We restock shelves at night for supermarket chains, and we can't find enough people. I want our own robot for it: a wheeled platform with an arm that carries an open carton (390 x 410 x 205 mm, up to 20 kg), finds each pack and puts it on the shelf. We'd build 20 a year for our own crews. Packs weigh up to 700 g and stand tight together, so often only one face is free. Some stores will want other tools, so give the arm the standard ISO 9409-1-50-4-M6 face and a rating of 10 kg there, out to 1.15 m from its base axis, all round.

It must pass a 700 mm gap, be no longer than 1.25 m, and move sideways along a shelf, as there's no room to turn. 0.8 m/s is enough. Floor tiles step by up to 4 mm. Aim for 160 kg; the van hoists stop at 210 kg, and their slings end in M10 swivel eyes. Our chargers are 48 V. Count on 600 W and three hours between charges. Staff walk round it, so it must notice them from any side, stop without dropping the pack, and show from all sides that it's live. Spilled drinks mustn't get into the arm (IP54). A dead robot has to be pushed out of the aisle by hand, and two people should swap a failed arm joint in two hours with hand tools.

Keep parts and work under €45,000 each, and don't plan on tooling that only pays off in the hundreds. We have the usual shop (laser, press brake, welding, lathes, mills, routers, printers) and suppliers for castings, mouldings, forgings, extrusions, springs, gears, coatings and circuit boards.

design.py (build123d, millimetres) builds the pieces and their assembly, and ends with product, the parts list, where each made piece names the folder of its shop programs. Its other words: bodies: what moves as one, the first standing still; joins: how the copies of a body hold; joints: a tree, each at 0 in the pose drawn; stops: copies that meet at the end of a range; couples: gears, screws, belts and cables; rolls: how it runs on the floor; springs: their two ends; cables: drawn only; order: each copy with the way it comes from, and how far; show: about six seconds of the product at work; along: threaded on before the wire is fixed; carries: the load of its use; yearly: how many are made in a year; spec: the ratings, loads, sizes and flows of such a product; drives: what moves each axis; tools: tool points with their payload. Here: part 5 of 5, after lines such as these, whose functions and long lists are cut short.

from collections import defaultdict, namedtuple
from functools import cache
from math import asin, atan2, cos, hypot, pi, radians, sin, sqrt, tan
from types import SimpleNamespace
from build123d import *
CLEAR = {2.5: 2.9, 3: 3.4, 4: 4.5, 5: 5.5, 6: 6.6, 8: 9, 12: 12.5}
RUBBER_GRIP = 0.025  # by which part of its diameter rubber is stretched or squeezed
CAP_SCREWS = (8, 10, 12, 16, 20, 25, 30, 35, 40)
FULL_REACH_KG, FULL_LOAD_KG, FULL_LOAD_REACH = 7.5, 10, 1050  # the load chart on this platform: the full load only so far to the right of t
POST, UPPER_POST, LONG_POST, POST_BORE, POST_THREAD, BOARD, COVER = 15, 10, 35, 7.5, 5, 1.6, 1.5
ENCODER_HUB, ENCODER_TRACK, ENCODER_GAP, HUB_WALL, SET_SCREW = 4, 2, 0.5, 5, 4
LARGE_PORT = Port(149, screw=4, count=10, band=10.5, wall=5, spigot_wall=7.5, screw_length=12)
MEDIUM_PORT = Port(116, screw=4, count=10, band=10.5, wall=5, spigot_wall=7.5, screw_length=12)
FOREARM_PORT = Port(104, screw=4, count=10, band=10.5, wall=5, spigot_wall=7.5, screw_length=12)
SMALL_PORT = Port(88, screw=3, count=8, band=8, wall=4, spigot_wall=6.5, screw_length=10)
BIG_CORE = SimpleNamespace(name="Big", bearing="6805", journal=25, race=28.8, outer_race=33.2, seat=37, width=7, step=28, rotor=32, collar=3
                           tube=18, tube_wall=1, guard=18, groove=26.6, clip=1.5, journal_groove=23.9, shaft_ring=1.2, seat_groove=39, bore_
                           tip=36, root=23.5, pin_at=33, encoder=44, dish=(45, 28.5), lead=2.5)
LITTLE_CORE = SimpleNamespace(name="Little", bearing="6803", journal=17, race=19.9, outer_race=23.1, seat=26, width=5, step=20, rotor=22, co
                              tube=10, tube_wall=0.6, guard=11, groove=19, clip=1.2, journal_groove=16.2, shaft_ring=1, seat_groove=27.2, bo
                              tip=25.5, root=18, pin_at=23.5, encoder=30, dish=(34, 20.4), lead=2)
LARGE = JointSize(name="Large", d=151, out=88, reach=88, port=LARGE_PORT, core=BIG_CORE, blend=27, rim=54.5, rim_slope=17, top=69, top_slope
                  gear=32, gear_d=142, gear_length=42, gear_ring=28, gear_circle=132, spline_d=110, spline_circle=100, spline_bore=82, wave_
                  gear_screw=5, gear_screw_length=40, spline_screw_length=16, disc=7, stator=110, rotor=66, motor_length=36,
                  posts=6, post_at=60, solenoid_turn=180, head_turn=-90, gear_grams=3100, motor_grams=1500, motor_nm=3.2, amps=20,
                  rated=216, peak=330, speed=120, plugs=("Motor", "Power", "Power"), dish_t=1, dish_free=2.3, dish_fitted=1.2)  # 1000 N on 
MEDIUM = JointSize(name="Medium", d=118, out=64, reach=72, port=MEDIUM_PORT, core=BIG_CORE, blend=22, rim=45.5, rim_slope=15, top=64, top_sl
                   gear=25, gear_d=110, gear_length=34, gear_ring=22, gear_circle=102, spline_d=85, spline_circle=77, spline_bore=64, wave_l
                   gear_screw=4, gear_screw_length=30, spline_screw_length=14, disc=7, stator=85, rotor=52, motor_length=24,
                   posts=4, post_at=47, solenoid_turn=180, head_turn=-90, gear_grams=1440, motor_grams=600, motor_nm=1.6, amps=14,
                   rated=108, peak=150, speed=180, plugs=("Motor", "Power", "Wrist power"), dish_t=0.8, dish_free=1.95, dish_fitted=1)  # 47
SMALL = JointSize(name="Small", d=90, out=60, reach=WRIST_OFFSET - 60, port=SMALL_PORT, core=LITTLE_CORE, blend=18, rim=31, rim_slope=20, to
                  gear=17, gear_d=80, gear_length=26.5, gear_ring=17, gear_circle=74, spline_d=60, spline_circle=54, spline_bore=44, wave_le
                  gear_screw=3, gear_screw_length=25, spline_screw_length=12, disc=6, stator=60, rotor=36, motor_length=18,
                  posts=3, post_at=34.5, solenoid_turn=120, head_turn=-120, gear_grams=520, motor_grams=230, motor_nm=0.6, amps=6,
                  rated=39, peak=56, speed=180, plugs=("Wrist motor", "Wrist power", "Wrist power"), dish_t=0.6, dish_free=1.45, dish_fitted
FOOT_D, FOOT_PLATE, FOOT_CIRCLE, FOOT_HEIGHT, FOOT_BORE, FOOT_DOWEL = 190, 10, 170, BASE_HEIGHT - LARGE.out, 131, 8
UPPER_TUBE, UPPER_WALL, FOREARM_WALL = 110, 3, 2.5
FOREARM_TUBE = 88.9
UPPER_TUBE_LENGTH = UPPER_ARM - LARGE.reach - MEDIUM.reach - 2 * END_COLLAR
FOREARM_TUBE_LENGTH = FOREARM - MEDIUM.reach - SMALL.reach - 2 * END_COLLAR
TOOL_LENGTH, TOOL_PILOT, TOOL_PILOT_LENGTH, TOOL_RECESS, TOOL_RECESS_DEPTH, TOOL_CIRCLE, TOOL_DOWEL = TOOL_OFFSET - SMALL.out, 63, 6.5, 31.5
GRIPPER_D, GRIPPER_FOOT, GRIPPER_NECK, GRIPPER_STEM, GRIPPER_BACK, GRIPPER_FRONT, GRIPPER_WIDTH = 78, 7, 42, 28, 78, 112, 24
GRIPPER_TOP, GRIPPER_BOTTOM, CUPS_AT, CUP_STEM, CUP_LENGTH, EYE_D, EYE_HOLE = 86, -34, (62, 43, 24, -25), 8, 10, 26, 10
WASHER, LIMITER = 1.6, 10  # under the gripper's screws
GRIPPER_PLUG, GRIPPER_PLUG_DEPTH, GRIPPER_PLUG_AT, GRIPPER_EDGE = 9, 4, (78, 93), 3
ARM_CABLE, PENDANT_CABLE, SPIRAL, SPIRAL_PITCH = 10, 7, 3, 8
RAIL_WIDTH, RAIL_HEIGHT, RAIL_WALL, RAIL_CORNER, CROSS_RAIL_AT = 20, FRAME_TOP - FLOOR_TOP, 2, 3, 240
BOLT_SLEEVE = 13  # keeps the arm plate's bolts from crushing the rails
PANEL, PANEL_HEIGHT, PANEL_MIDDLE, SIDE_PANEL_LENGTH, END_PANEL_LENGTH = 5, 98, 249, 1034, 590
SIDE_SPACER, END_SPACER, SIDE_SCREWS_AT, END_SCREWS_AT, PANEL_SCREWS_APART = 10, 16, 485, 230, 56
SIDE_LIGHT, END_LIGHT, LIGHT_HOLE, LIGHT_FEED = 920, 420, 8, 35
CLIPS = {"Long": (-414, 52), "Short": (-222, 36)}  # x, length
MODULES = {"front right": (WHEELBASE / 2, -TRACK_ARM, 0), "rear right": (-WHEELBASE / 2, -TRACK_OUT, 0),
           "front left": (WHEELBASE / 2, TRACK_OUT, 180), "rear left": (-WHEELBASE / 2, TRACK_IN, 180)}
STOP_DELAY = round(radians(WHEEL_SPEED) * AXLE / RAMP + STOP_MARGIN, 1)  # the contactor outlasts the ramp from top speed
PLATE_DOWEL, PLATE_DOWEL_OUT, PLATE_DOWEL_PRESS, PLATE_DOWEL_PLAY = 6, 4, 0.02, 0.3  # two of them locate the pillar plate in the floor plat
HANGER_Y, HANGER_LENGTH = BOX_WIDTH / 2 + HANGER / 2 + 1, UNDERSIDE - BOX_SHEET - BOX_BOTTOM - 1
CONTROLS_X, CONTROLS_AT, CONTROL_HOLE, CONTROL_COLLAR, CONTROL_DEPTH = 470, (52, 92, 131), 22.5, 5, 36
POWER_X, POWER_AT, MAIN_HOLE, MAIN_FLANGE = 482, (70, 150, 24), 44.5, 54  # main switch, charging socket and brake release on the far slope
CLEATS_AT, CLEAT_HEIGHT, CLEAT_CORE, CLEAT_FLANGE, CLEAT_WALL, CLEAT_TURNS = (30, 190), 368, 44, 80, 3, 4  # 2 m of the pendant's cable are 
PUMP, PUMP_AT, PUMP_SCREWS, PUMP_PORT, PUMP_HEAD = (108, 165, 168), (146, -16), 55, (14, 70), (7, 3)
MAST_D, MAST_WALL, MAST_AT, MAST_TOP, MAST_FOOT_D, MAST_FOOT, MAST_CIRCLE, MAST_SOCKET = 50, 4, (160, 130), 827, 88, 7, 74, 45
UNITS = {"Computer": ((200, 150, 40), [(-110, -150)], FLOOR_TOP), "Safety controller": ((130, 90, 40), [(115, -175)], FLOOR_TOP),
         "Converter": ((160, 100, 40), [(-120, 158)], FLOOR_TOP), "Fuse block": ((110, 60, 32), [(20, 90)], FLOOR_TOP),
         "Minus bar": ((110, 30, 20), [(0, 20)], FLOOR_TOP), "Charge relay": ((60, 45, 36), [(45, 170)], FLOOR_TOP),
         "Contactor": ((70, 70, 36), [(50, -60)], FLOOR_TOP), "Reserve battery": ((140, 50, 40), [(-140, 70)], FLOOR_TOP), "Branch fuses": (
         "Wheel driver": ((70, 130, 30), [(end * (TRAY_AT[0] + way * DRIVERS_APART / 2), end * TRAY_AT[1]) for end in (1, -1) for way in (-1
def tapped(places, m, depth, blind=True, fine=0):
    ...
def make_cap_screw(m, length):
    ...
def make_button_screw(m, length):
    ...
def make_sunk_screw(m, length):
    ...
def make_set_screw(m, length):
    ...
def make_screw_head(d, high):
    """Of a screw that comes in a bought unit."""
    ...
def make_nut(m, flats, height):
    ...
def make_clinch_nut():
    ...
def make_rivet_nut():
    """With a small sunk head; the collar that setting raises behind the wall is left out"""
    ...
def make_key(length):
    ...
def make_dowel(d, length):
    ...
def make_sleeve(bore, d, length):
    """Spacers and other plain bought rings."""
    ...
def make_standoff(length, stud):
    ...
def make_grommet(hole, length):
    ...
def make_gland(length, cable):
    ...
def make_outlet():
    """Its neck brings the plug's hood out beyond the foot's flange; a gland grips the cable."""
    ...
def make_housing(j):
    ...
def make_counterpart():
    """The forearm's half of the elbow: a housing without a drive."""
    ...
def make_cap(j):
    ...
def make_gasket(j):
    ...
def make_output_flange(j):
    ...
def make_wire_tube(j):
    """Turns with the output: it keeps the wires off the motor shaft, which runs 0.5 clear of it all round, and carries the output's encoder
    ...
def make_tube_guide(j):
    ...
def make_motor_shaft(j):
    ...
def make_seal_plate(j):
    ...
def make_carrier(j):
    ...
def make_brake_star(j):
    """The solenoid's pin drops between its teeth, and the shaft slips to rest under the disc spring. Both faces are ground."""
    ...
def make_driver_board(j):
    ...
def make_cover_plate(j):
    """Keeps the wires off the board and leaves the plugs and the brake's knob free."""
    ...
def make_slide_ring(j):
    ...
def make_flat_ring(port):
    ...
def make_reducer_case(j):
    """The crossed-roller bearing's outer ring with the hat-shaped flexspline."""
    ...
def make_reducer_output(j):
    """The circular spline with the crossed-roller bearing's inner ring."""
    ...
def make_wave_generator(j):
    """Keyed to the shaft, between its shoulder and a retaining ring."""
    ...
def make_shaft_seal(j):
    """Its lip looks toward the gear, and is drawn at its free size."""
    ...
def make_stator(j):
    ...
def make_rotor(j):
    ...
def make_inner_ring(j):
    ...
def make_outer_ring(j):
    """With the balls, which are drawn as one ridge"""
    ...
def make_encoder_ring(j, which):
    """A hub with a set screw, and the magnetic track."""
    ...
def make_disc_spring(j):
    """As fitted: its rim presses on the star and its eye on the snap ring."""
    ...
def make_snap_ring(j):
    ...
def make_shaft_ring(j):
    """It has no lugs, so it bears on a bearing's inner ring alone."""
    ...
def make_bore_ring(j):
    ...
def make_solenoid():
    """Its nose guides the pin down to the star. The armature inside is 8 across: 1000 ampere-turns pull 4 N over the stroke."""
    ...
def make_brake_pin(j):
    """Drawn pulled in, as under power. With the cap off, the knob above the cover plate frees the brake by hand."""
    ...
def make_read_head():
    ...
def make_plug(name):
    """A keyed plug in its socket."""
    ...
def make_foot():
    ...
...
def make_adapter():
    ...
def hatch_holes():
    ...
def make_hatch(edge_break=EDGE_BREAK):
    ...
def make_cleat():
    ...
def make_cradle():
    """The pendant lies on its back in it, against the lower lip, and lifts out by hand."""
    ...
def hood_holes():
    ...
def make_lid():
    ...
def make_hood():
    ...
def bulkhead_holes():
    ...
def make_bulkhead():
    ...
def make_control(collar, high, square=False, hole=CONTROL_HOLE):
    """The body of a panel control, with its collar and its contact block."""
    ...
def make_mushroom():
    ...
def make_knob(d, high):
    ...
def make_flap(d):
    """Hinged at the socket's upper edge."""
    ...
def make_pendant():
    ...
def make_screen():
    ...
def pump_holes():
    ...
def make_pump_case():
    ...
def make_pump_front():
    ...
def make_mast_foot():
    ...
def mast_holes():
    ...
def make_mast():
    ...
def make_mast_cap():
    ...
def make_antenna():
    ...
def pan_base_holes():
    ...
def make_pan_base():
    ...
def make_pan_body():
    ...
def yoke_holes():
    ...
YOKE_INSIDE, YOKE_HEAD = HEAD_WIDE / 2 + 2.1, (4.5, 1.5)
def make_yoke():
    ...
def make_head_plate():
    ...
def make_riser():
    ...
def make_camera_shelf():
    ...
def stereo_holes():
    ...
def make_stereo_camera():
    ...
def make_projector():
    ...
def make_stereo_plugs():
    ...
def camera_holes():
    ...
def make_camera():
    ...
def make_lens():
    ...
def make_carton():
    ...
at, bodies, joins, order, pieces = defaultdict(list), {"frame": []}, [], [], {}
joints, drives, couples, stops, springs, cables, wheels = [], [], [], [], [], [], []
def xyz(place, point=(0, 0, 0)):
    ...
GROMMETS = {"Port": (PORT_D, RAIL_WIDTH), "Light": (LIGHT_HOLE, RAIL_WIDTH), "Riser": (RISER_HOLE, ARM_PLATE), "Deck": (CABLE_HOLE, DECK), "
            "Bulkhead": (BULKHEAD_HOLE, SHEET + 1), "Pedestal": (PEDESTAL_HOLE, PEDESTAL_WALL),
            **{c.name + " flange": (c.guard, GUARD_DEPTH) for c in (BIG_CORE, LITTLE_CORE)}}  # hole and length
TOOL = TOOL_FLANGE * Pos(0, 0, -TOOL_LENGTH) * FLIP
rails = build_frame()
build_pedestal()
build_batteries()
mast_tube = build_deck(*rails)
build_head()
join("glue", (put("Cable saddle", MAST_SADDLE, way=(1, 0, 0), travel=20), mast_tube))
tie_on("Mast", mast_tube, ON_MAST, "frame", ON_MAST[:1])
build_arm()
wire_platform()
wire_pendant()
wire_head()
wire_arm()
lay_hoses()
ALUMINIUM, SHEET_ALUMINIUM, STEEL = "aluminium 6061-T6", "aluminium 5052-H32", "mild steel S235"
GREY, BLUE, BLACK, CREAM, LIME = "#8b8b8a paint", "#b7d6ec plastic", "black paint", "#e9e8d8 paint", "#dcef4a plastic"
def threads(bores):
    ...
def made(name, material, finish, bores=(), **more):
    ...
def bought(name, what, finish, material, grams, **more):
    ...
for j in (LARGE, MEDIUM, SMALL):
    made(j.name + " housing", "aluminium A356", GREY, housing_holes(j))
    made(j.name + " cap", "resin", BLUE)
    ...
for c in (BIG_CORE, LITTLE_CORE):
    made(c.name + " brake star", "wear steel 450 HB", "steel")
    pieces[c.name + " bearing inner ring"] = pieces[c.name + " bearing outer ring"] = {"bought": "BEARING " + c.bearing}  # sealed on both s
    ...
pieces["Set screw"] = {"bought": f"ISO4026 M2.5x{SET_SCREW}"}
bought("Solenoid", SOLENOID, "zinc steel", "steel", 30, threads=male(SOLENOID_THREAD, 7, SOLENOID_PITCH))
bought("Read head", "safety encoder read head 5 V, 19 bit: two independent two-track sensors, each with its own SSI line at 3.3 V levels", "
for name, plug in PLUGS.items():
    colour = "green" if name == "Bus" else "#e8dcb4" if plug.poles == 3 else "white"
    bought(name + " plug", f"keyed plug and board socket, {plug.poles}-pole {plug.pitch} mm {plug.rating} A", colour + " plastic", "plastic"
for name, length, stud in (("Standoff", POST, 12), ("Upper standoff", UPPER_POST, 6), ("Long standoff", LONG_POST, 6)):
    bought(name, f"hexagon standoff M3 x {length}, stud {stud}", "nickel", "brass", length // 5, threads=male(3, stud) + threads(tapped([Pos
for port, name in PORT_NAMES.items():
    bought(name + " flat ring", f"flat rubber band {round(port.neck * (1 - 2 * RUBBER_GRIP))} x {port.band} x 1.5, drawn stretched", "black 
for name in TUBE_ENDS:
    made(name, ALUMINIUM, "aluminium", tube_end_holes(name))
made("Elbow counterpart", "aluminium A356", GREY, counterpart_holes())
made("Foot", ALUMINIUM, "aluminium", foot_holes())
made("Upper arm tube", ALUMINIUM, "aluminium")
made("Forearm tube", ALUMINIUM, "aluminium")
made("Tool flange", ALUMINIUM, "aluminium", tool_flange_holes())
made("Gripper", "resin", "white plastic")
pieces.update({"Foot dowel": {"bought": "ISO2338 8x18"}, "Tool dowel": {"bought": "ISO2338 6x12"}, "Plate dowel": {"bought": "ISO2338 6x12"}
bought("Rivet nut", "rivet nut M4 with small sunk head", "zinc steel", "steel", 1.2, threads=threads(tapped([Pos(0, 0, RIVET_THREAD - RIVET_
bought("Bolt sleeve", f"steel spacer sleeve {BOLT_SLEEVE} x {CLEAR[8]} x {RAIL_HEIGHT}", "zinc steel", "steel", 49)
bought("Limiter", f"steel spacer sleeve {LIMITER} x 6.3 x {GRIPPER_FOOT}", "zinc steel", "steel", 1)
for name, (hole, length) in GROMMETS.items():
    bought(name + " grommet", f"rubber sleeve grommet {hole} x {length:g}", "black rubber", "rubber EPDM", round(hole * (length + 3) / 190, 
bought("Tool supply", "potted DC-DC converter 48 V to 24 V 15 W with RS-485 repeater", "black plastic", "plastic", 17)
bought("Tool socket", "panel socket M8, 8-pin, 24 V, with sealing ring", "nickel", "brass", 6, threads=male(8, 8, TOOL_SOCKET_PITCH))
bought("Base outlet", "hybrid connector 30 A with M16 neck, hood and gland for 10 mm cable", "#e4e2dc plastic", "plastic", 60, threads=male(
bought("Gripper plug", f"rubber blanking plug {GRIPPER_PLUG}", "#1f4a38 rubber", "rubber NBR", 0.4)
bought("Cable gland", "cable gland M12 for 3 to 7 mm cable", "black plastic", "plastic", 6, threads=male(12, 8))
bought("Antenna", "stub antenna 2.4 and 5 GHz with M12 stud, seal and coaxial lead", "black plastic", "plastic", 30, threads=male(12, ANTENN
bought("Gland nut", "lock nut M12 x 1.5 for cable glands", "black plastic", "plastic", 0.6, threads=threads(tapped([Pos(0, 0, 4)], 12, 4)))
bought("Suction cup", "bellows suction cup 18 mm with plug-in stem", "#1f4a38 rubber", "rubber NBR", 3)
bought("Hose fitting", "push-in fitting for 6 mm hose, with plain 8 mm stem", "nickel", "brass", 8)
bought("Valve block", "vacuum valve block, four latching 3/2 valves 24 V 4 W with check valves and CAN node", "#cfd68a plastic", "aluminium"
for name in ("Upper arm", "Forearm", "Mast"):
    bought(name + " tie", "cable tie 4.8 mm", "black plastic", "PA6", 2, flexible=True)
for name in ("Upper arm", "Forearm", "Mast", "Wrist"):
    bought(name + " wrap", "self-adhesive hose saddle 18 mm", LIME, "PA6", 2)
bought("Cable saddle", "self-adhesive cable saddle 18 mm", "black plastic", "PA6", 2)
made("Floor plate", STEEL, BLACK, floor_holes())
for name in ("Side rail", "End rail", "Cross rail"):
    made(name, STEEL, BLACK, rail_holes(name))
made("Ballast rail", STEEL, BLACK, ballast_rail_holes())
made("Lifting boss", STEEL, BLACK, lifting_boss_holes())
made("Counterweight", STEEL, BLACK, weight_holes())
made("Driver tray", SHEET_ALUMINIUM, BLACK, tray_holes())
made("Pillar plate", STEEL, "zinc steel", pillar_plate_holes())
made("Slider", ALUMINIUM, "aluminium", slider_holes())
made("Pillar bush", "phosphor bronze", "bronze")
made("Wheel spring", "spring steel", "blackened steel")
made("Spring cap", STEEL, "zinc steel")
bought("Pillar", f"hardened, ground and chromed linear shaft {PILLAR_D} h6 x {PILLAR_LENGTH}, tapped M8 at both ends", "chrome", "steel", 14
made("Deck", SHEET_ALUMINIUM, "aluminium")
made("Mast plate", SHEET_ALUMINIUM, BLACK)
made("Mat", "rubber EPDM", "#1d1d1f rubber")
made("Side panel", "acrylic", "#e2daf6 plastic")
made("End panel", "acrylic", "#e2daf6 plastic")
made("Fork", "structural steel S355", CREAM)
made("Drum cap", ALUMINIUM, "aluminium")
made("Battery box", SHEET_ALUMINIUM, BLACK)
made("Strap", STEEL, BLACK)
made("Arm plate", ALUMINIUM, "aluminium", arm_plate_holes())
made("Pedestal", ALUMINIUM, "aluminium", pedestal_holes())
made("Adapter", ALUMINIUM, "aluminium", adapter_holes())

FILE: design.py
made("Hood", SHEET_ALUMINIUM, "aluminium", hood_holes())
made("Lid", SHEET_ALUMINIUM, "aluminium")
made("Hatch", SHEET_ALUMINIUM, "aluminium", hatch_holes())
made("Cradle", SHEET_ALUMINIUM, "aluminium")
made("Bulkhead", SHEET_ALUMINIUM, "aluminium", bulkhead_holes())
made("Mast foot", ALUMINIUM, "aluminium")
made("Mast", ALUMINIUM, "aluminium", mast_holes())
made("Mast cap", ALUMINIUM, "aluminium")
made("Head plate", ALUMINIUM, "aluminium")
made("Riser", "ABS", "black plastic")
made("Camera shelf", ALUMINIUM, "aluminium")
bought("Hanger", f"slot profile 20 x 20, cut to {HANGER_LENGTH} and tapped M5", "black paint", "aluminium", 75, threads=threads(hanger_holes()))
bought("Bracket", "angle bracket 54 x 29 for slot profile 20", "aluminium", "aluminium", 11)
bought("Slot nut", "slot nut M5 for slot 6", "zinc steel", "steel", 3, threads=threads(tapped([Pos(0, 0, -0.4)], 5, 5.1)))
bought("Battery", "lithium iron phosphate battery 24 V 50 Ah with protection circuit and thermistor", "dark grey plastic", "plastic", 12500, threads=threads(battery_holes()))
for name, what, finish, grams, holes in (("Steering case", "flanged servo actuator 48 V 100 W, 20 Nm, with encoder, brake and slip ring of 3 x 15 A and 8 x 2 A", BLACK, 1500, []),
                                         ("Steering output", "flanged servo actuator 48 V 100 W, 20 Nm, with encoder, brake and slip ring of 3 x 15 A and 8 x 2 A", "steel", 600, steering_output_holes()),
                                         ("Drive case", "planetary servo actuator 48 V 250 W, 21:1, with encoder and a 0.5 Nm brake on the motor", "dark grey paint", 2000, drive_case_holes()),
                                         ("Drive output", "planetary servo actuator 48 V 250 W, 21:1, with encoder and a 0.5 Nm brake on the motor", "steel", 450, drive_output_holes()),
                                         ("Pan base", "pan-tilt servo unit 24 V 100 W with encoders, spring brakes and CAN", "aluminium", 400, pan_base_holes()),
                                         ("Pan body", "pan-tilt servo unit 24 V 100 W with encoders, spring brakes and CAN", "#7d7559 paint", 1050, []),
                                         ("Tilt yoke", "pan-tilt servo unit 24 V 100 W with encoders, spring brakes and CAN", "#7d7559 paint", 350, yoke_holes()),
                                         ("Yoke screw", "pan-tilt servo unit 24 V 100 W with encoders, spring brakes and CAN", "steel", 0.2, []),
                                         ("Stereo camera", "stereo camera 24 V 8 W with pattern projector", "#1470b8 paint", 520, stereo_holes()),
                                         ("Projector", "stereo camera 24 V 8 W with pattern projector", BLACK, 70, []),
                                         ("Stereo plugs", "stereo camera 24 V 8 W with pattern projector", "black plastic", 50, []),
                                         ("Colour camera", "network colour camera 3 W with 6 mm lens", "#d9d9d9 paint", 70, camera_holes()),
                                         ("Lens", "network colour camera 3 W with 6 mm lens", BLACK, 160, []),
                                         ("Scanner body", "safety laser scanner 24 V 6 W, 270 degrees", "#f2c313 paint", 700, []),
                                         ("Scanner window", "safety laser scanner 24 V 6 W, 270 degrees", "black plastic", 300, []),
                                         ("Pump case", "cased diaphragm vacuum pump 24 V 60 W with inlet filter and trap", "#2b8cc8 paint", 2400, pump_holes()),
                                         ("Pump front", "cased diaphragm vacuum pump 24 V 60 W with inlet filter and trap", "#e6e6e6 paint", 140, []),
                                         ("Pump screw", "cased diaphragm vacuum pump 24 V 60 W with inlet filter and trap", "steel", 1, []),
                                         ("Pump button", "cased diaphragm vacuum pump 24 V 60 W with inlet filter and trap", "dark grey plastic", 5, [])):
    bought(name, what, finish, "steel" if finish == "steel" else "plastic" if "plastic" in finish else "aluminium", grams, **({"threads": threads(holes)} if holes else {}))
CHARGE_SOCKET, RELEASE_SWITCH = "charging socket 48 V 16 A with pilot contacts and sprung flap", "selector switch 22 mm, 48 V 6 A, one make and two break contacts"
TEACH_PENDANT = "teach pendant 24 V with touch screen, emergency stop and three-position enabling switch"
for name, what, finish, grams in (("Computer", "fanless computer 24 V 60 W with inertial unit, radio for an outside antenna, and CAN", "dark grey paint", 1700),
                                  ("Safety controller", f"two-channel safety controller 24 V 5 W with speed monitoring; its contactor output is delayed {STOP_DELAY} s", "#f2c313 plastic", 450),
                                  ("Converter", "DC-DC converter 48 V to 24 V 480 W with eight fused outputs", "aluminium", 900),
                                  ("Fuse block", "fuse block 48 V: 63 A battery, 16 A converter, 16 A charger, 5 A brake release", "black plastic", 250),
                                  ("Minus bar", "insulated and covered bus bar 48 V 150 A, seven studs", "black plastic", 130),
                                  ("Charge relay", "two-pole relay 48 V 25 A with guided contacts, coil 48 V", "light grey plastic", 120),
                                  ("Contactor", "double safety contactor 48 V 80 A with a 10 A auxiliary pole, coil 24 V", "light grey plastic", 400),
                                  ("Branch fuses", "fuse block 48 V: 30 A arm, two 25 A wheel drivers", "black plastic", 140),
                                  ("Reserve battery", "reserve battery 48 V 1 Ah, 5 A, with charger and changeover", "dark grey plastic", 500),
                                  ("Wheel driver", "two-axis servo driver 48 V 15 A with two-channel safe stop and safe speed, brake outputs and a brake release input", "#23508c paint", 350),
                                  ("Arm controller", "arm control computer 24 V 40 W, with a 48 V 30 A drive supply, brake chopper and two-channel limits of speed, force and reach: "
                                                     f"loads over {FULL_REACH_KG} kg stay within {FULL_LOAD_REACH} to the right", "light grey paint", 2600),
                                  ("Pendant", TEACH_PENDANT, "#a9c4d8 plastic", 1400), ("Pendant screen", TEACH_PENDANT, "black plastic", 85),
                                  ("Pendant stop", TEACH_PENDANT, "#c0281e plastic", 12), ("Pendant button", TEACH_PENDANT, "dark grey plastic", 3),
                                  ("Stop switch", "emergency stop switch 22 mm, two break contacts", "#f2c313 plastic", 35), ("Stop button", "emergency stop switch 22 mm, two break contacts", "#c0281e plastic", 10),
                                  ("Key switch", "key switch 22 mm", "black plastic", 35), ("Key", "key switch 22 mm", "chrome", 15),
                                  ("Start switch", "lit push button 22 mm", "black plastic", 20), ("Start button", "lit push button 22 mm", "#22b89a plastic", 3),
                                  ("Main switch", "battery main switch 48 V 63 A", "black plastic", 90), ("Main knob", "battery main switch 48 V 63 A", "#c0281e plastic", 15),
                                  ("Charge socket", CHARGE_SOCKET, "black plastic", 36), ("Charge flap", CHARGE_SOCKET, "black plastic", 5),
                                  ("Release switch", RELEASE_SWITCH, "black plastic", 30), ("Release knob", RELEASE_SWITCH, "dark grey plastic", 4),
                                  ("Side light strip", "self-adhesive LED strip 24 V 9 W", "white plastic", 40), ("End light strip", "self-adhesive LED strip 24 V 4 W", "white plastic", 20),
                                  ("Side spacer", "spacer sleeve 8 x 4.3 x 10", "white plastic", 1), ("End spacer", "spacer sleeve 8 x 4.3 x 16", "white plastic", 1),
                                  ("Cleat", f"round cord cleat {CLEAT_FLANGE} mm", "black plastic", 35), ("Conduit", "corrugated conduit 27 mm with snap-in elbow", "black plastic", 20)):
    bought(name, what, finish, "plastic" if "plastic" in finish else "brass" if finish == "chrome" else "aluminium", grams)
for name in CLIPS:
    bought(name + " clip", f"edge clip 19 x {CLIPS[name][1]}", "black plastic", "PA6", 2, flexible=True)
for name in ("Button screw M4x25", "Button screw M4x30"):
    pieces[name]["finish"] = "white paint"
pieces["Button screw M3x10"]["finish"] = "blackened steel"
for name in ("Button screw M4x8", "Button screw M5x8", "Cap screw M8x25", *[f"Cap screw M3x{n}" for n in CAP_SCREWS if f"Cap screw M3x{n}" in pieces]):
    pieces[name]["finish"] = "zinc steel"
DRIVE_WHEEL = "flanged drive wheel 150 x 40, polyurethane cast and bonded on an aluminium hub, 250 kg"
bought("Hub", DRIVE_WHEEL, "aluminium", "aluminium", 450)
bought("Tyre", DRIVE_WHEEL, "#3a2626 rubber", "rubber", 320)
bought("Carton", "corrugated carton 390 x 410 x 205", "#d9b287 paint", "card", 450, prop=True)


if __name__ == "__main__":
    assembly = Compound(children=[
        *[place * make_floor_plate() for place in at["Floor plate"]],  # Floor plate
        *[place * make_rail("Side rail") for place in at["Side rail"]],  # Side rail
        *[place * make_ballast_rail() for place in at["Ballast rail"]],  # Ballast rail
        *[place * make_rail("Cross rail") for place in at["Cross rail"]],  # Cross rail
        *[place * make_rail("End rail") for place in at["End rail"]],  # End rail
        *[place * make_lifting_boss() for place in at["Lifting boss"]],  # Lifting boss
        *[place * make_grommet(*GROMMETS["Port"]) for place in at["Port grommet"]],  # Port grommet
        *[place * make_grommet(*GROMMETS["Light"]) for place in at["Light grommet"]],  # Light grommet
        *[place * make_rivet_nut() for place in at["Rivet nut"]],  # Rivet nut
        *[place * make_sleeve(CLEAR[8], BOLT_SLEEVE, RAIL_HEIGHT) for place in at["Bolt sleeve"]],  # Bolt sleeve
        *[place * make_counterweight() for place in at["Counterweight"]],  # Counterweight
        *[place * make_scanner_body() for place in at["Scanner body"]],  # Scanner body
        *[place * make_scanner_window() for place in at["Scanner window"]],  # Scanner window
        *[place * make_driver_tray() for place in at["Driver tray"]],  # Driver tray
        *[place * make_unit("Wheel driver") for place in at["Wheel driver"]],  # Wheel driver
        *[place * make_pillar_plate() for place in at["Pillar plate"]],  # Pillar plate
        *[place * make_dowel(PLATE_DOWEL, 12) for place in at["Plate dowel"]],  # Plate dowel
        *[place * make_pillar() for place in at["Pillar"]],  # Pillar
        *[place * make_slider() for place in at["Slider"]],  # Slider
        *[place * make_pillar_bush() for place in at["Pillar bush"]],  # Pillar bush
        *[place * make_wheel_spring() for place in at["Wheel spring"]],  # Wheel spring
        *[place * make_spring_cap() for place in at["Spring cap"]],  # Spring cap
        *[place * make_steering_case() for place in at["Steering case"]],  # Steering case
        *[place * make_steering_output() for place in at["Steering output"]],  # Steering output
        *[place * make_fork() for place in at["Fork"]],  # Fork
        *[place * make_grommet(*GROMMETS["Fork"]) for place in at["Fork grommet"]],  # Fork grommet
        *[place * make_drive_case() for place in at["Drive case"]],  # Drive case
        *[place * make_drive_output() for place in at["Drive output"]],  # Drive output
        *[place * make_hub() for place in at["Hub"]],  # Hub
        *[place * make_tyre() for place in at["Tyre"]],  # Tyre
        *[place * make_drum_cap() for place in at["Drum cap"]],  # Drum cap
        *[place * make_conduit() for place in at["Conduit"]],  # Conduit
        *[place * make_unit("Computer") for place in at["Computer"]],  # Computer
        *[place * make_unit("Safety controller") for place in at["Safety controller"]],  # Safety controller
        *[place * make_unit("Converter") for place in at["Converter"]],  # Converter
        *[place * make_unit("Fuse block") for place in at["Fuse block"]],  # Fuse block
        *[place * make_unit("Minus bar") for place in at["Minus bar"]],  # Minus bar
        *[place * make_unit("Charge relay") for place in at["Charge relay"]],  # Charge relay
        *[place * make_unit("Contactor") for place in at["Contactor"]],  # Contactor
        *[place * make_unit("Branch fuses") for place in at["Branch fuses"]],  # Branch fuses
        *[place * make_unit("Reserve battery") for place in at["Reserve battery"]],  # Reserve battery
        *[place * make_arm_plate() for place in at["Arm plate"]],  # Arm plate
        *[place * make_grommet(*GROMMETS["Riser"]) for place in at["Riser grommet"]],  # Riser grommet
        *[place * make_pedestal() for place in at["Pedestal"]],  # Pedestal
        *[place * make_grommet(*GROMMETS["Pedestal"]) for place in at["Pedestal grommet"]],  # Pedestal grommet
        *[place * make_unit("Arm controller") for place in at["Arm controller"]],  # Arm controller
        *[place * make_bulkhead() for place in at["Bulkhead"]],  # Bulkhead
        *[place * make_clinch_nut() for place in at["Clinch nut"]],  # Clinch nut
        *[place * make_grommet(*GROMMETS["Bulkhead"]) for place in at["Bulkhead grommet"]],  # Bulkhead grommet
        *[place * make_hood() for place in at["Hood"]],  # Hood
        *[place * make_control(32, CONTROL_COLLAR) for place in at["Stop switch"]],  # Stop switch
        *[place * make_mushroom() for place in at["Stop button"]],  # Stop button
        *[place * make_control(30, CONTROL_COLLAR) for place in at["Key switch"]],  # Key switch
        *[place * make_knob(19, 22) for place in at["Key"]],  # Key
        *[place * make_control(26, CONTROL_COLLAR, square=True) for place in at["Start switch"]],  # Start switch
        *[place * make_sleeve(0, 17, 3) for place in at["Start button"]],  # Start button
        *[place * make_control(MAIN_FLANGE, CONTROL_COLLAR, square=True, hole=MAIN_HOLE) for place in at["Main switch"]],  # Main switch
        *[place * make_knob(38, 20) for place in at["Main knob"]],  # Main knob
        *[place * make_control(34, CONTROL_COLLAR) for place in at["Charge socket"]],  # Charge socket
        *[place * make_flap(34) for place in at["Charge flap"]],  # Charge flap
        *[place * make_control(30, CONTROL_COLLAR) for place in at["Release switch"]],  # Release switch
        *[place * make_knob(22, 12) for place in at["Release knob"]],  # Release knob
        *[place * make_gland(20, PENDANT_CABLE) for place in at["Cable gland"]],  # Cable gland
        *[place * make_nut(12, 17, 4) for place in at["Gland nut"]],  # Gland nut
        *[place * make_lid() for place in at["Lid"]],  # Lid

        *[place * make_hatch() for place in at["Hatch"]],  # Hatch
        *[place * make_cleat() for place in at["Cleat"]],  # Cleat
        *[place * make_cradle() for place in at["Cradle"]],  # Cradle
        *[place * make_pendant() for place in at["Pendant"]],  # Pendant
        *[place * make_screen() for place in at["Pendant screen"]],  # Pendant screen
        *[place * make_mushroom() for place in at["Pendant stop"]],  # Pendant stop
        *[place * make_sleeve(0, 14, 2) for place in at["Pendant button"]],  # Pendant button
        *[place * make_adapter() for place in at["Adapter"]],  # Adapter
        *[place * make_dowel(FOOT_DOWEL, 18) for place in at["Foot dowel"]],  # Foot dowel
        *[place * make_battery_box() for place in at["Battery box"]],  # Battery box
        *[place * make_battery() for place in at["Battery"]],  # Battery
        *[place * make_strap() for place in at["Strap"]],  # Strap
        *[place * make_hanger() for place in at["Hanger"]],  # Hanger
        *[place * make_slot_nut() for place in at["Slot nut"]],  # Slot nut
        *[place * make_bracket() for place in at["Bracket"]],  # Bracket
        *[place * make_mast_foot() for place in at["Mast foot"]],  # Mast foot
        *[place * make_mast() for place in at["Mast"]],  # Mast
        *[place * make_mast_plate() for place in at["Mast plate"]],  # Mast plate
        *[place * make_grommet(*GROMMETS["Deck"]) for place in at["Deck grommet"]],  # Deck grommet
        *[place * make_antenna() for place in at["Antenna"]],  # Antenna
        *[place * make_deck() for place in at["Deck"]],  # Deck
        *[place * make_mat() for place in at["Mat"]],  # Mat
        *[place * make_pump_case() for place in at["Pump case"]],  # Pump case
        *[place * make_pump_front() for place in at["Pump front"]],  # Pump front
        *[place * make_screw_head(*PUMP_HEAD) for place in at["Pump screw"]],  # Pump screw
        *[place * make_sleeve(0, 21, 5) for place in at["Pump button"]],  # Pump button
        *[place * make_light_strip(SIDE_LIGHT) for place in at["Side light strip"]],  # Side light strip
        *[place * make_sleeve(4.3, 8, SIDE_SPACER) for place in at["Side spacer"]],  # Side spacer
        *[place * make_light_panel(SIDE_PANEL_LENGTH, SIDE_SCREWS_AT) for place in at["Side panel"]],  # Side panel
        *[place * make_clip(CLIPS["Long"][1]) for place in at["Long clip"]],  # Long clip
        *[place * make_clip(CLIPS["Short"][1]) for place in at["Short clip"]],  # Short clip
        *[place * make_light_strip(END_LIGHT) for place in at["End light strip"]],  # End light strip
        *[place * make_sleeve(4.3, 8, END_SPACER) for place in at["End spacer"]],  # End spacer
        *[place * make_light_panel(END_PANEL_LENGTH, END_SCREWS_AT, lifting=True) for place in at["End panel"]],  # End panel
        *[place * make_carton() for place in at["Carton"]],  # Carton
        *[place * make_mast_cap() for place in at["Mast cap"]],  # Mast cap
        *[place * make_pan_base() for place in at["Pan base"]],  # Pan base
        *[place * make_pan_body() for place in at["Pan body"]],  # Pan body
        *[place * make_yoke() for place in at["Tilt yoke"]],  # Tilt yoke
        *[place * make_screw_head(*YOKE_HEAD) for place in at["Yoke screw"]],  # Yoke screw
        *[place * make_head_plate() for place in at["Head plate"]],  # Head plate
        *[place * make_riser() for place in at["Riser"]],  # Riser
        *[place * make_stereo_camera() for place in at["Stereo camera"]],  # Stereo camera
        *[place * make_projector() for place in at["Projector"]],  # Projector
        *[place * make_stereo_plugs() for place in at["Stereo plugs"]],  # Stereo plugs
        *[place * make_camera_shelf() for place in at["Camera shelf"]],  # Camera shelf
        *[place * make_camera() for place in at["Colour camera"]],  # Colour camera
        *[place * make_lens() for place in at["Lens"]],  # Lens
        *[place * make_wrap(MAST_D) for place in at["Cable saddle"]],  # Cable saddle
        *[place * make_wrap(MAST_D) for place in at["Mast wrap"]],  # Mast wrap
        *[place * make_tie(MAST_D) for place in at["Mast tie"]],  # Mast tie
        *[place * make_foot() for place in at["Foot"]],  # Foot
        *[place * make_outlet() for place in at["Base outlet"]],  # Base outlet
        *[place * make_housing(LARGE) for place in at["Large housing"]],  # Large housing
        *[place * make_stator(LARGE) for place in at["Large stator"]],  # Large stator
        *[place * make_seal_plate(LARGE) for place in at["Large seal plate"]],  # Large seal plate
        *[place * make_shaft_seal(LARGE) for place in at["Big shaft seal"]],  # Big shaft seal
        *[place * make_reducer_case(LARGE) for place in at["Large reducer case"]],  # Large reducer case
        *[place * make_reducer_output(LARGE) for place in at["Large reducer output"]],  # Large reducer output
        *[place * make_wave_generator(LARGE) for place in at["Large wave generator"]],  # Large wave generator
        *[place * make_motor_shaft(LARGE) for place in at["Large motor shaft"]],  # Large motor shaft
        *[place * make_rotor(LARGE) for place in at["Large rotor"]],  # Large rotor
        *[place * make_key(BIG_CORE.key) for place in at["Big key"]],  # Big key
        *[place * make_inner_ring(LARGE) for place in at["Big bearing inner ring"]],  # Big bearing inner ring
        *[place * make_outer_ring(LARGE) for place in at["Big bearing outer ring"]],  # Big bearing outer ring
        *[place * make_output_flange(LARGE) for place in at["Large output flange"]],  # Large output flange
        *[place * make_wire_tube(LARGE) for place in at["Large wire tube"]],  # Large wire tube
        *[place * make_grommet(*GROMMETS["Big flange"]) for place in at["Big flange grommet"]],  # Big flange grommet
        *[place * make_slide_ring(LARGE) for place in at["Large slide ring"]],  # Large slide ring
        *[place * make_brake_star(LARGE) for place in at["Big brake star"]],  # Big brake star
        *[place * make_disc_spring(LARGE) for place in at["Large disc spring"]],  # Large disc spring
        *[place * make_snap_ring(LARGE) for place in at["Big snap ring"]],  # Big snap ring
        *[place * make_shaft_ring(LARGE) for place in at["Big shaft ring"]],  # Big shaft ring
        *[place * make_bore_ring(LARGE) for place in at["Big bore ring"]],  # Big bore ring
        *[place * make_carrier(LARGE) for place in at["Large carrier"]],  # Large carrier
        *[place * make_standoff(POST, 12) for place in at["Standoff"]],  # Standoff
        *[place * make_encoder_ring(LARGE, 0) for place in at["Big motor encoder ring"]],  # Big motor encoder ring
        *[place * make_encoder_ring(LARGE, 1) for place in at["Big output encoder ring"]],  # Big output encoder ring
        *[place * make_set_screw(2.5, SET_SCREW) for place in at["Set screw"]],  # Set screw
        *[place * make_read_head() for place in at["Read head"]],  # Read head
        *[place * make_solenoid() for place in at["Solenoid"]],  # Solenoid
        *[place * make_brake_pin(LARGE) for place in at["Big brake pin"]],  # Big brake pin
        *[place * make_driver_board(LARGE) for place in at["Large driver board"]],  # Large driver board
        *[place * make_plug("Power") for place in at["Power plug"]],  # Power plug
        *[place * make_plug("Motor") for place in at["Motor plug"]],  # Motor plug
        *[place * make_plug("Wrist power") for place in at["Wrist power plug"]],  # Wrist power plug
        *[place * make_plug("Wrist motor") for place in at["Wrist motor plug"]],  # Wrist motor plug
        *[place * make_plug("Bus") for place in at["Bus plug"]],  # Bus plug
        *[place * make_plug("Signal") for place in at["Signal plug"]],  # Signal plug
        *[place * make_standoff(UPPER_POST, 6) for place in at["Upper standoff"]],  # Upper standoff
        *[place * make_cover_plate(LARGE) for place in at["Large cover plate"]],  # Large cover plate
        *[place * make_tube_guide(LARGE) for place in at["Big tube guide"]],  # Big tube guide
        *[place * make_gasket(LARGE) for place in at["Large gasket"]],  # Large gasket
        *[place * make_cap(LARGE) for place in at["Large cap"]],  # Large cap
        *[place * make_flat_ring(LARGE_PORT) for place in at["Large flat ring"]],  # Large flat ring
        *[place * make_tube_end("Shoulder tube end") for place in at["Shoulder tube end"]],  # Shoulder tube end
        *[place * make_tube(UPPER_TUBE, UPPER_WALL, UPPER_TUBE_LENGTH) for place in at["Upper arm tube"]],  # Upper arm tube
        *[place * make_tube_end("Elbow tube end") for place in at["Elbow tube end"]],  # Elbow tube end
        *[place * make_housing(MEDIUM) for place in at["Medium housing"]],  # Medium housing
        *[place * make_stator(MEDIUM) for place in at["Medium stator"]],  # Medium stator
        *[place * make_seal_plate(MEDIUM) for place in at["Medium seal plate"]],  # Medium seal plate
        *[place * make_reducer_case(MEDIUM) for place in at["Medium reducer case"]],  # Medium reducer case
        *[place * make_reducer_output(MEDIUM) for place in at["Medium reducer output"]],  # Medium reducer output
        *[place * make_wave_generator(MEDIUM) for place in at["Medium wave generator"]],  # Medium wave generator
        *[place * make_motor_shaft(MEDIUM) for place in at["Medium motor shaft"]],  # Medium motor shaft
        *[place * make_rotor(MEDIUM) for place in at["Medium rotor"]],  # Medium rotor
        *[place * make_output_flange(MEDIUM) for place in at["Medium output flange"]],  # Medium output flange
        *[place * make_wire_tube(MEDIUM) for place in at["Medium wire tube"]],  # Medium wire tube
        *[place * make_slide_ring(MEDIUM) for place in at["Medium slide ring"]],  # Medium slide ring
        *[place * make_disc_spring(MEDIUM) for place in at["Medium disc spring"]],  # Medium disc spring
        *[place * make_carrier(MEDIUM) for place in at["Medium carrier"]],  # Medium carrier
        *[place * make_driver_board(MEDIUM) for place in at["Medium driver board"]],  # Medium driver board
        *[place * make_cover_plate(MEDIUM) for place in at["Medium cover plate"]],  # Medium cover plate
        *[place * make_gasket(MEDIUM) for place in at["Medium gasket"]],  # Medium gasket
        *[place * make_cap(MEDIUM) for place in at["Medium cap"]],  # Medium cap
        *[place * make_flat_ring(MEDIUM_PORT) for place in at["Medium flat ring"]],  # Medium flat ring
        *[place * make_counterpart() for place in at["Elbow counterpart"]],  # Elbow counterpart
        *[place * make_standoff(LONG_POST, 6) for place in at["Long standoff"]],  # Long standoff
        *[place * make_tube_end("Forearm tube end") for place in at["Forearm tube end"]],  # Forearm tube end
        *[place * make_tube(FOREARM_TUBE, FOREARM_WALL, FOREARM_TUBE_LENGTH) for place in at["Forearm tube"]],  # Forearm tube
        *[place * make_tube_end("Wrist tube end") for place in at["Wrist tube end"]],  # Wrist tube end
        *[place * make_flat_ring(FOREARM_PORT) for place in at["Forearm flat ring"]],  # Forearm flat ring
        *[place * make_housing(SMALL) for place in at["Small housing"]],  # Small housing
        *[place * make_stator(SMALL) for place in at["Small stator"]],  # Small stator
        *[place * make_seal_plate(SMALL) for place in at["Small seal plate"]],  # Small seal plate
        *[place * make_shaft_seal(SMALL) for place in at["Little shaft seal"]],  # Little shaft seal
        *[place * make_reducer_case(SMALL) for place in at["Small reducer case"]],  # Small reducer case
        *[place * make_reducer_output(SMALL) for place in at["Small reducer output"]],  # Small reducer output
        *[place * make_wave_generator(SMALL) for place in at["Small wave generator"]],  # Small wave generator
        *[place * make_motor_shaft(SMALL) for place in at["Small motor shaft"]],  # Small motor shaft
        *[place * make_rotor(SMALL) for place in at["Small rotor"]],  # Small rotor
        *[place * make_key(LITTLE_CORE.key) for place in at["Little key"]],  # Little key
        *[place * make_inner_ring(SMALL) for place in at["Little bearing inner ring"]],  # Little bearing inner ring
        *[place * make_outer_ring(SMALL) for place in at["Little bearing outer ring"]],  # Little bearing outer ring
        *[place * make_output_flange(SMALL) for place in at["Small output flange"]],  # Small output flange
        *[place * make_wire_tube(SMALL) for place in at["Small wire tube"]],  # Small wire tube
        *[place * make_grommet(*GROMMETS["Little flange"]) for place in at["Little flange grommet"]],  # Little flange grommet
        *[place * make_slide_ring(SMALL) for place in at["Small slide ring"]],  # Small slide ring
        *[place * make_brake_star(SMALL) for place in at["Little brake star"]],  # Little brake star
        *[place * make_disc_spring(SMALL) for place in at["Small disc spring"]],  # Small disc spring
        *[place * make_snap_ring(SMALL) for place in at["Little snap ring"]],  # Little snap ring
        *[place * make_shaft_ring(SMALL) for place in at["Little shaft ring"]],  # Little shaft ring
        *[place * make_bore_ring(SMALL) for place in at["Little bore ring"]],  # Little bore ring
        *[place * make_carrier(SMALL) for place in at["Small carrier"]],  # Small carrier
        *[place * make_encoder_ring(SMALL, 0) for place in at["Little motor encoder ring"]],  # Little motor encoder ring
        *[place * make_encoder_ring(SMALL, 1) for place in at["Little output encoder ring"]],  # Little output encoder ring
        *[place * make_brake_pin(SMALL) for place in at["Little brake pin"]],  # Little brake pin
        *[place * make_driver_board(SMALL) for place in at["Small driver board"]],  # Small driver board
        *[place * make_cover_plate(SMALL) for place in at["Small cover plate"]],  # Small cover plate
        *[place * make_tube_guide(SMALL) for place in at["Little tube guide"]],  # Little tube guide
        *[place * make_gasket(SMALL) for place in at["Small gasket"]],  # Small gasket
        *[place * make_cap(SMALL) for place in at["Small cap"]],  # Small cap
        *[place * make_flat_ring(SMALL_PORT) for place in at["Small flat ring"]],  # Small flat ring
        *[place * make_tool_flange() for place in at["Tool flange"]],  # Tool flange
        *[place * make_tool_supply() for place in at["Tool supply"]],  # Tool supply
        *[place * make_tool_socket() for place in at["Tool socket"]],  # Tool socket
        *[place * make_dowel(TOOL_DOWEL, 12) for place in at["Tool dowel"]],  # Tool dowel
        *[place * make_gripper() for place in at["Gripper"]],  # Gripper
        *[place * make_sleeve(6.3, LIMITER, GRIPPER_FOOT) for place in at["Limiter"]],  # Limiter
        *[place * make_sleeve(6.4, 12, WASHER) for place in at["Washer"]],  # Washer
        *[place * make_cup() for place in at["Suction cup"]],  # Suction cup
        *[place * make_dowel(GRIPPER_PLUG * (1 + 2 * RUBBER_GRIP), GRIPPER_PLUG_DEPTH + 0.5) for place in at["Gripper plug"]],  # Gripper plug
        *[place * make_fitting() for place in at["Hose fitting"]],  # Hose fitting
        *[place * make_valve_block() for place in at["Valve block"]],  # Valve block
        *[place * make_wrap(UPPER_TUBE) for place in at["Upper arm wrap"]],  # Upper arm wrap
        *[place * make_tie(UPPER_TUBE) for place in at["Upper arm tie"]],  # Upper arm tie
        *[place * make_wrap(FOREARM_TUBE) for place in at["Forearm wrap"]],  # Forearm wrap
        *[place * make_tie(FOREARM_TUBE) for place in at["Forearm tie"]],  # Forearm tie
        *[place * make_wrap(SMALL.d) for place in at["Wrist wrap"]],  # Wrist wrap
        *[place * make_button_screw(3, 10) for place in at["Button screw M3x10"]],  # Button screw M3x10
        *[place * make_button_screw(4, 8) for place in at["Button screw M4x8"]],  # Button screw M4x8
        *[place * make_button_screw(4, 25) for place in at["Button screw M4x25"]],  # Button screw M4x25
        *[place * make_button_screw(4, 30) for place in at["Button screw M4x30"]],  # Button screw M4x30
        *[place * make_button_screw(5, 8) for place in at["Button screw M5x8"]],  # Button screw M5x8
        *[place * make_button_screw(5, 16) for place in at["Button screw M5x16"]],  # Button screw M5x16
        *[place * make_button_screw(6, 10) for place in at["Button screw M6x10"]],  # Button screw M6x10
        *[place * make_cap_screw(2.5, 8) for place in at["Cap screw M2.5x8"]],  # Cap screw M2.5x8
        *[place * make_cap_screw(3, 12) for place in at["Cap screw M3x12"]],  # Cap screw M3x12
        *[place * make_cap_screw(3, 20) for place in at["Cap screw M3x20"]],  # Cap screw M3x20
        *[place * make_cap_screw(3, 25) for place in at["Cap screw M3x25"]],  # Cap screw M3x25
        *[place * make_cap_screw(3, 35) for place in at["Cap screw M3x35"]],  # Cap screw M3x35
        *[place * make_cap_screw(4, 12) for place in at["Cap screw M4x12"]],  # Cap screw M4x12
        *[place * make_cap_screw(4, 14) for place in at["Cap screw M4x14"]],  # Cap screw M4x14
        *[place * make_cap_screw(4, 16) for place in at["Cap screw M4x16"]],  # Cap screw M4x16
        *[place * make_cap_screw(4, 30) for place in at["Cap screw M4x30"]],  # Cap screw M4x30
        *[place * make_cap_screw(4, 45) for place in at["Cap screw M4x45"]],  # Cap screw M4x45
        *[place * make_cap_screw(5, 8) for place in at["Cap screw M5x8"]],  # Cap screw M5x8
        *[place * make_cap_screw(5, 10) for place in at["Cap screw M5x10"]],  # Cap screw M5x10
        *[place * make_cap_screw(5, 12) for place in at["Cap screw M5x12"]],  # Cap screw M5x12
        *[place * make_cap_screw(5, 16) for place in at["Cap screw M5x16"]],  # Cap screw M5x16
        *[place * make_cap_screw(5, 40) for place in at["Cap screw M5x40"]],  # Cap screw M5x40
        *[place * make_cap_screw(6, 16) for place in at["Cap screw M6x16"]],  # Cap screw M6x16
        *[place * make_cap_screw(8, 25) for place in at["Cap screw M8x25"]],  # Cap screw M8x25
        *[place * make_cap_screw(8, 30) for place in at["Cap screw M8x30"]],  # Cap screw M8x30
        *[place * make_cap_screw(8, 110) for place in at["Cap screw M8x110"]],  # Cap screw M8x110
        *[place * make_sunk_screw(3, 10) for place in at["Sunk screw M3x10"]],  # Sunk screw M3x10
        *[place * make_sunk_screw(4, 10) for place in at["Sunk screw M4x10"]],  # Sunk screw M4x10
        *[place * make_sunk_screw(4, 12) for place in at["Sunk screw M4x12"]],  # Sunk screw M4x12
        *[place * make_sunk_screw(4, 16) for place in at["Sunk screw M4x16"]],  # Sunk screw M4x16
        *[place * make_sunk_screw(5, 10) for place in at["Sunk screw M5x10"]],  # Sunk screw M5x10
        *[place * make_sunk_screw(5, 16) for place in at["Sunk screw M5x16"]],  # Sunk screw M5x16
        *[place * make_sunk_screw(6, 20) for place in at["Sunk screw M6x20"]],  # Sunk screw M6x20
    ])

product = {
    "name": "Shelf-restocking mobile manipulator",
    "yearly": 20,
    "pieces": pieces,
    "bodies": bodies,
    "joins": joins,
    "joints": joints,
    "stops": stops,
    "springs": springs,
    "couples": couples,
    "drives": drives,
    # The arm's rating at its flange. The four cups pull 48 N and hold 0.8 kg by friction, three times over.
    # The arm stands over the right tyres. Ballast rail, counterweight and batteries lie on the left, so that the platform stands with the rated load at full reach in every direction.
    # Both channels of the arm controller keep a reserve for braking and pushing by a load chart: up to 7.5 kg anywhere; up to 10 kg at full reach ahead, behind and to the left,
    #   and 1.05 m to the right of the base's axis. It takes the load from the joints' currents. After 10 s a hold above a joint's rating goes to the brakes.
    # Speeds: the tool moves at 1.5 m/s at most with 0.8 kg (7 J) and at 0.5 m/s with more (2.5 J), and pushes with 50 N at most (75 Nm).
    #   The wheels run at 1 m/s and ramp at 1 m/s2 only while it would take over 4 m/s2 to tip the robot, as with the tool at the shelf ahead or over the carton;
    #   their brakes alone, if power fails, give 3 m/s2. With the arm further out the safety controller keeps the wheels still.
    "tools": [{"on": "Tool flange-1", "at": xyz(TOOL), "payload_kg": FULL_LOAD_KG}],
    "rolls": {"along": [1, 0, 0], "wheels": wheels},
    # 48 V, 63 A fuse, 16 mm2: two 24 V 50 Ah batteries in series (rear plus to front minus), the fuse block's battery fuse, the main switch, and back to its outputs.
    #   The batteries' minus goes to the minus bar, and every 48 V load returns to it by a black lead as thick as its red one; the frame carries no current.
    # 48 V drive rail: through the double contactor (16 mm2) to the branch fuses, 30 A for the arm and 25 A for each pair of wheel drivers (6 mm2). The converter has 16 A (2.5 mm2).
    # Charging, 16 A fuse, 2.5 mm2: the socket is dead behind the two-pole charge relay. The plug's pilot contacts (yellow) first open the safety controller's drive circuit,
    #   so that nothing moves while it is in, and then let the charger close the relay.
    # 24 V, 20 A, always on: the converter feeds computer, arm controller, safety controller, pump, stereo camera (4 mm each) and the light strips (red and black pairs),
    #   and the pan-tilt unit through the contactor's auxiliary pole.
    # Stops: a scanner, or letting go of the pendant's enabling switch, ramps arm and wheels to rest under power (yellow safe stop leads), and the computer halts the head.
    #   Two channels watch ramp and standstill in every joint and wheel driver; if either sees motion, it takes the torque away and the safety controller drops the contactor.
    #   Either stop button or the key starts the same ramp, 1.01 s from top speed, and the contactor drops after 1.3 s: arm, wheels and head lose their power, and the brakes close at standstill.
    #   Computers, pump and valves stay on, so the goods stay in the gripper.
    # Wheels: four two-axis drivers of 15 A, chained on their supply (red and black), CAN (violet), the safe stop and the brake release (brown). Each actuator has two orange cables:
    #   its motor's (3 x 1.5 mm2 for a wheel's 14 A, 3 x 0.75 mm2 for the steering's 6 A) and one for encoder and brake; the wheel's pass the steering actuator's slip ring.
    # Brake release, 5 A fuse ahead of the main switch: the selector on the hood lifts all eight brakes of wheels and steering, so that the robot can be pushed, and its break contacts
    #   keep the contactor open. With flat batteries the reserve battery feeds it, for about 12 minutes at 5 A. The robot is to be lifted by the four M10 bosses in its end rails, but not before its spreader bar is designed and load-tested.
    # Arm: its controller has Ethernet (green) and the safety signals (yellow), feeds the pendant, and limits what the base's outlet (10 mm) draws to 25 A.
    #   From there red and black power wires (4 mm2; beyond the elbow board's 12 A fuse 1.5 mm2) and an RS-485 pair (white) run from board to board and to the tool supply,
    #   which gives 24 V, 0.6 A to the tool socket.
    #   Each joint's board drives its motor (three blue wires; 20, 14 or 6 A peak), feeds the read head with 5 V and reads both encoders (grey), and lifts the brake (black, 0.5 A, then 0.125 A).
    #   Its two processors each read their own sensors and send their own numbered, checksummed reports; either one cuts torque and brake when they differ or the bus falls silent.
    # Safety controller: stop button, key, start button, brake release, charge pilot, both scanners, and through the arm controller the pendant's stop and enabling switch and the arm's reach (yellow).
    # Computer: the antenna (coaxial, black), both cameras (Ethernet; it powers the colour camera), the pan-tilt unit (CAN, thin black) and the valve block (24 V and CAN, thin blue along the hose).
    "cables": cables,

    "order": order,
    "carries": [{"on": ["Mat-1"], "newtons": 200}],
    "show": [
        {"light": True, "seconds": 0.2},
        {"move": {"roll": -180, "shoulder": 25, "elbow": 5, "head pan": 10}, "seconds": 0.9},
        {"move": {"base": -207, "elbow": 16, "wrist 1": 79, "wrist 2": 142, "wrist 3": 90, "head pan": -165, "head tilt": 20}, "seconds": 1.8},
        {"move": {"shoulder": -7, "elbow": 19, "wrist 1": 115}, "seconds": 0.7},
        {"move": {"shoulder": 25, "elbow": 16, "wrist 1": 79}, "seconds": 0.7},
        {"move": {"base": 0, "elbow": 5, "wrist 1": 0, "wrist 2": 0, "wrist 3": 0, "head pan": 0, "head tilt": 0}, "seconds": 1.8},
        {"move": {"roll": 0, "shoulder": 0, "elbow": 0}, "seconds": 0.9},
        {"move": {name + " steering": 90 for name in MODULES}, "seconds": 0.5},
    ],
    "spec": {"grams": 160000, "volts": 48, "watts": 600,
             # The 0.6 bar are below the room's pressure
             "flows": [{"of": "air", "bar": 0.6, "in": xyz(TOOL, (x, 0, GRIPPER_FRONT + 3)), "out": xyz(TOOL, (x, 0, GRIPPER_BACK - 3)), "bore": 3} for x in CUPS_AT]},
}
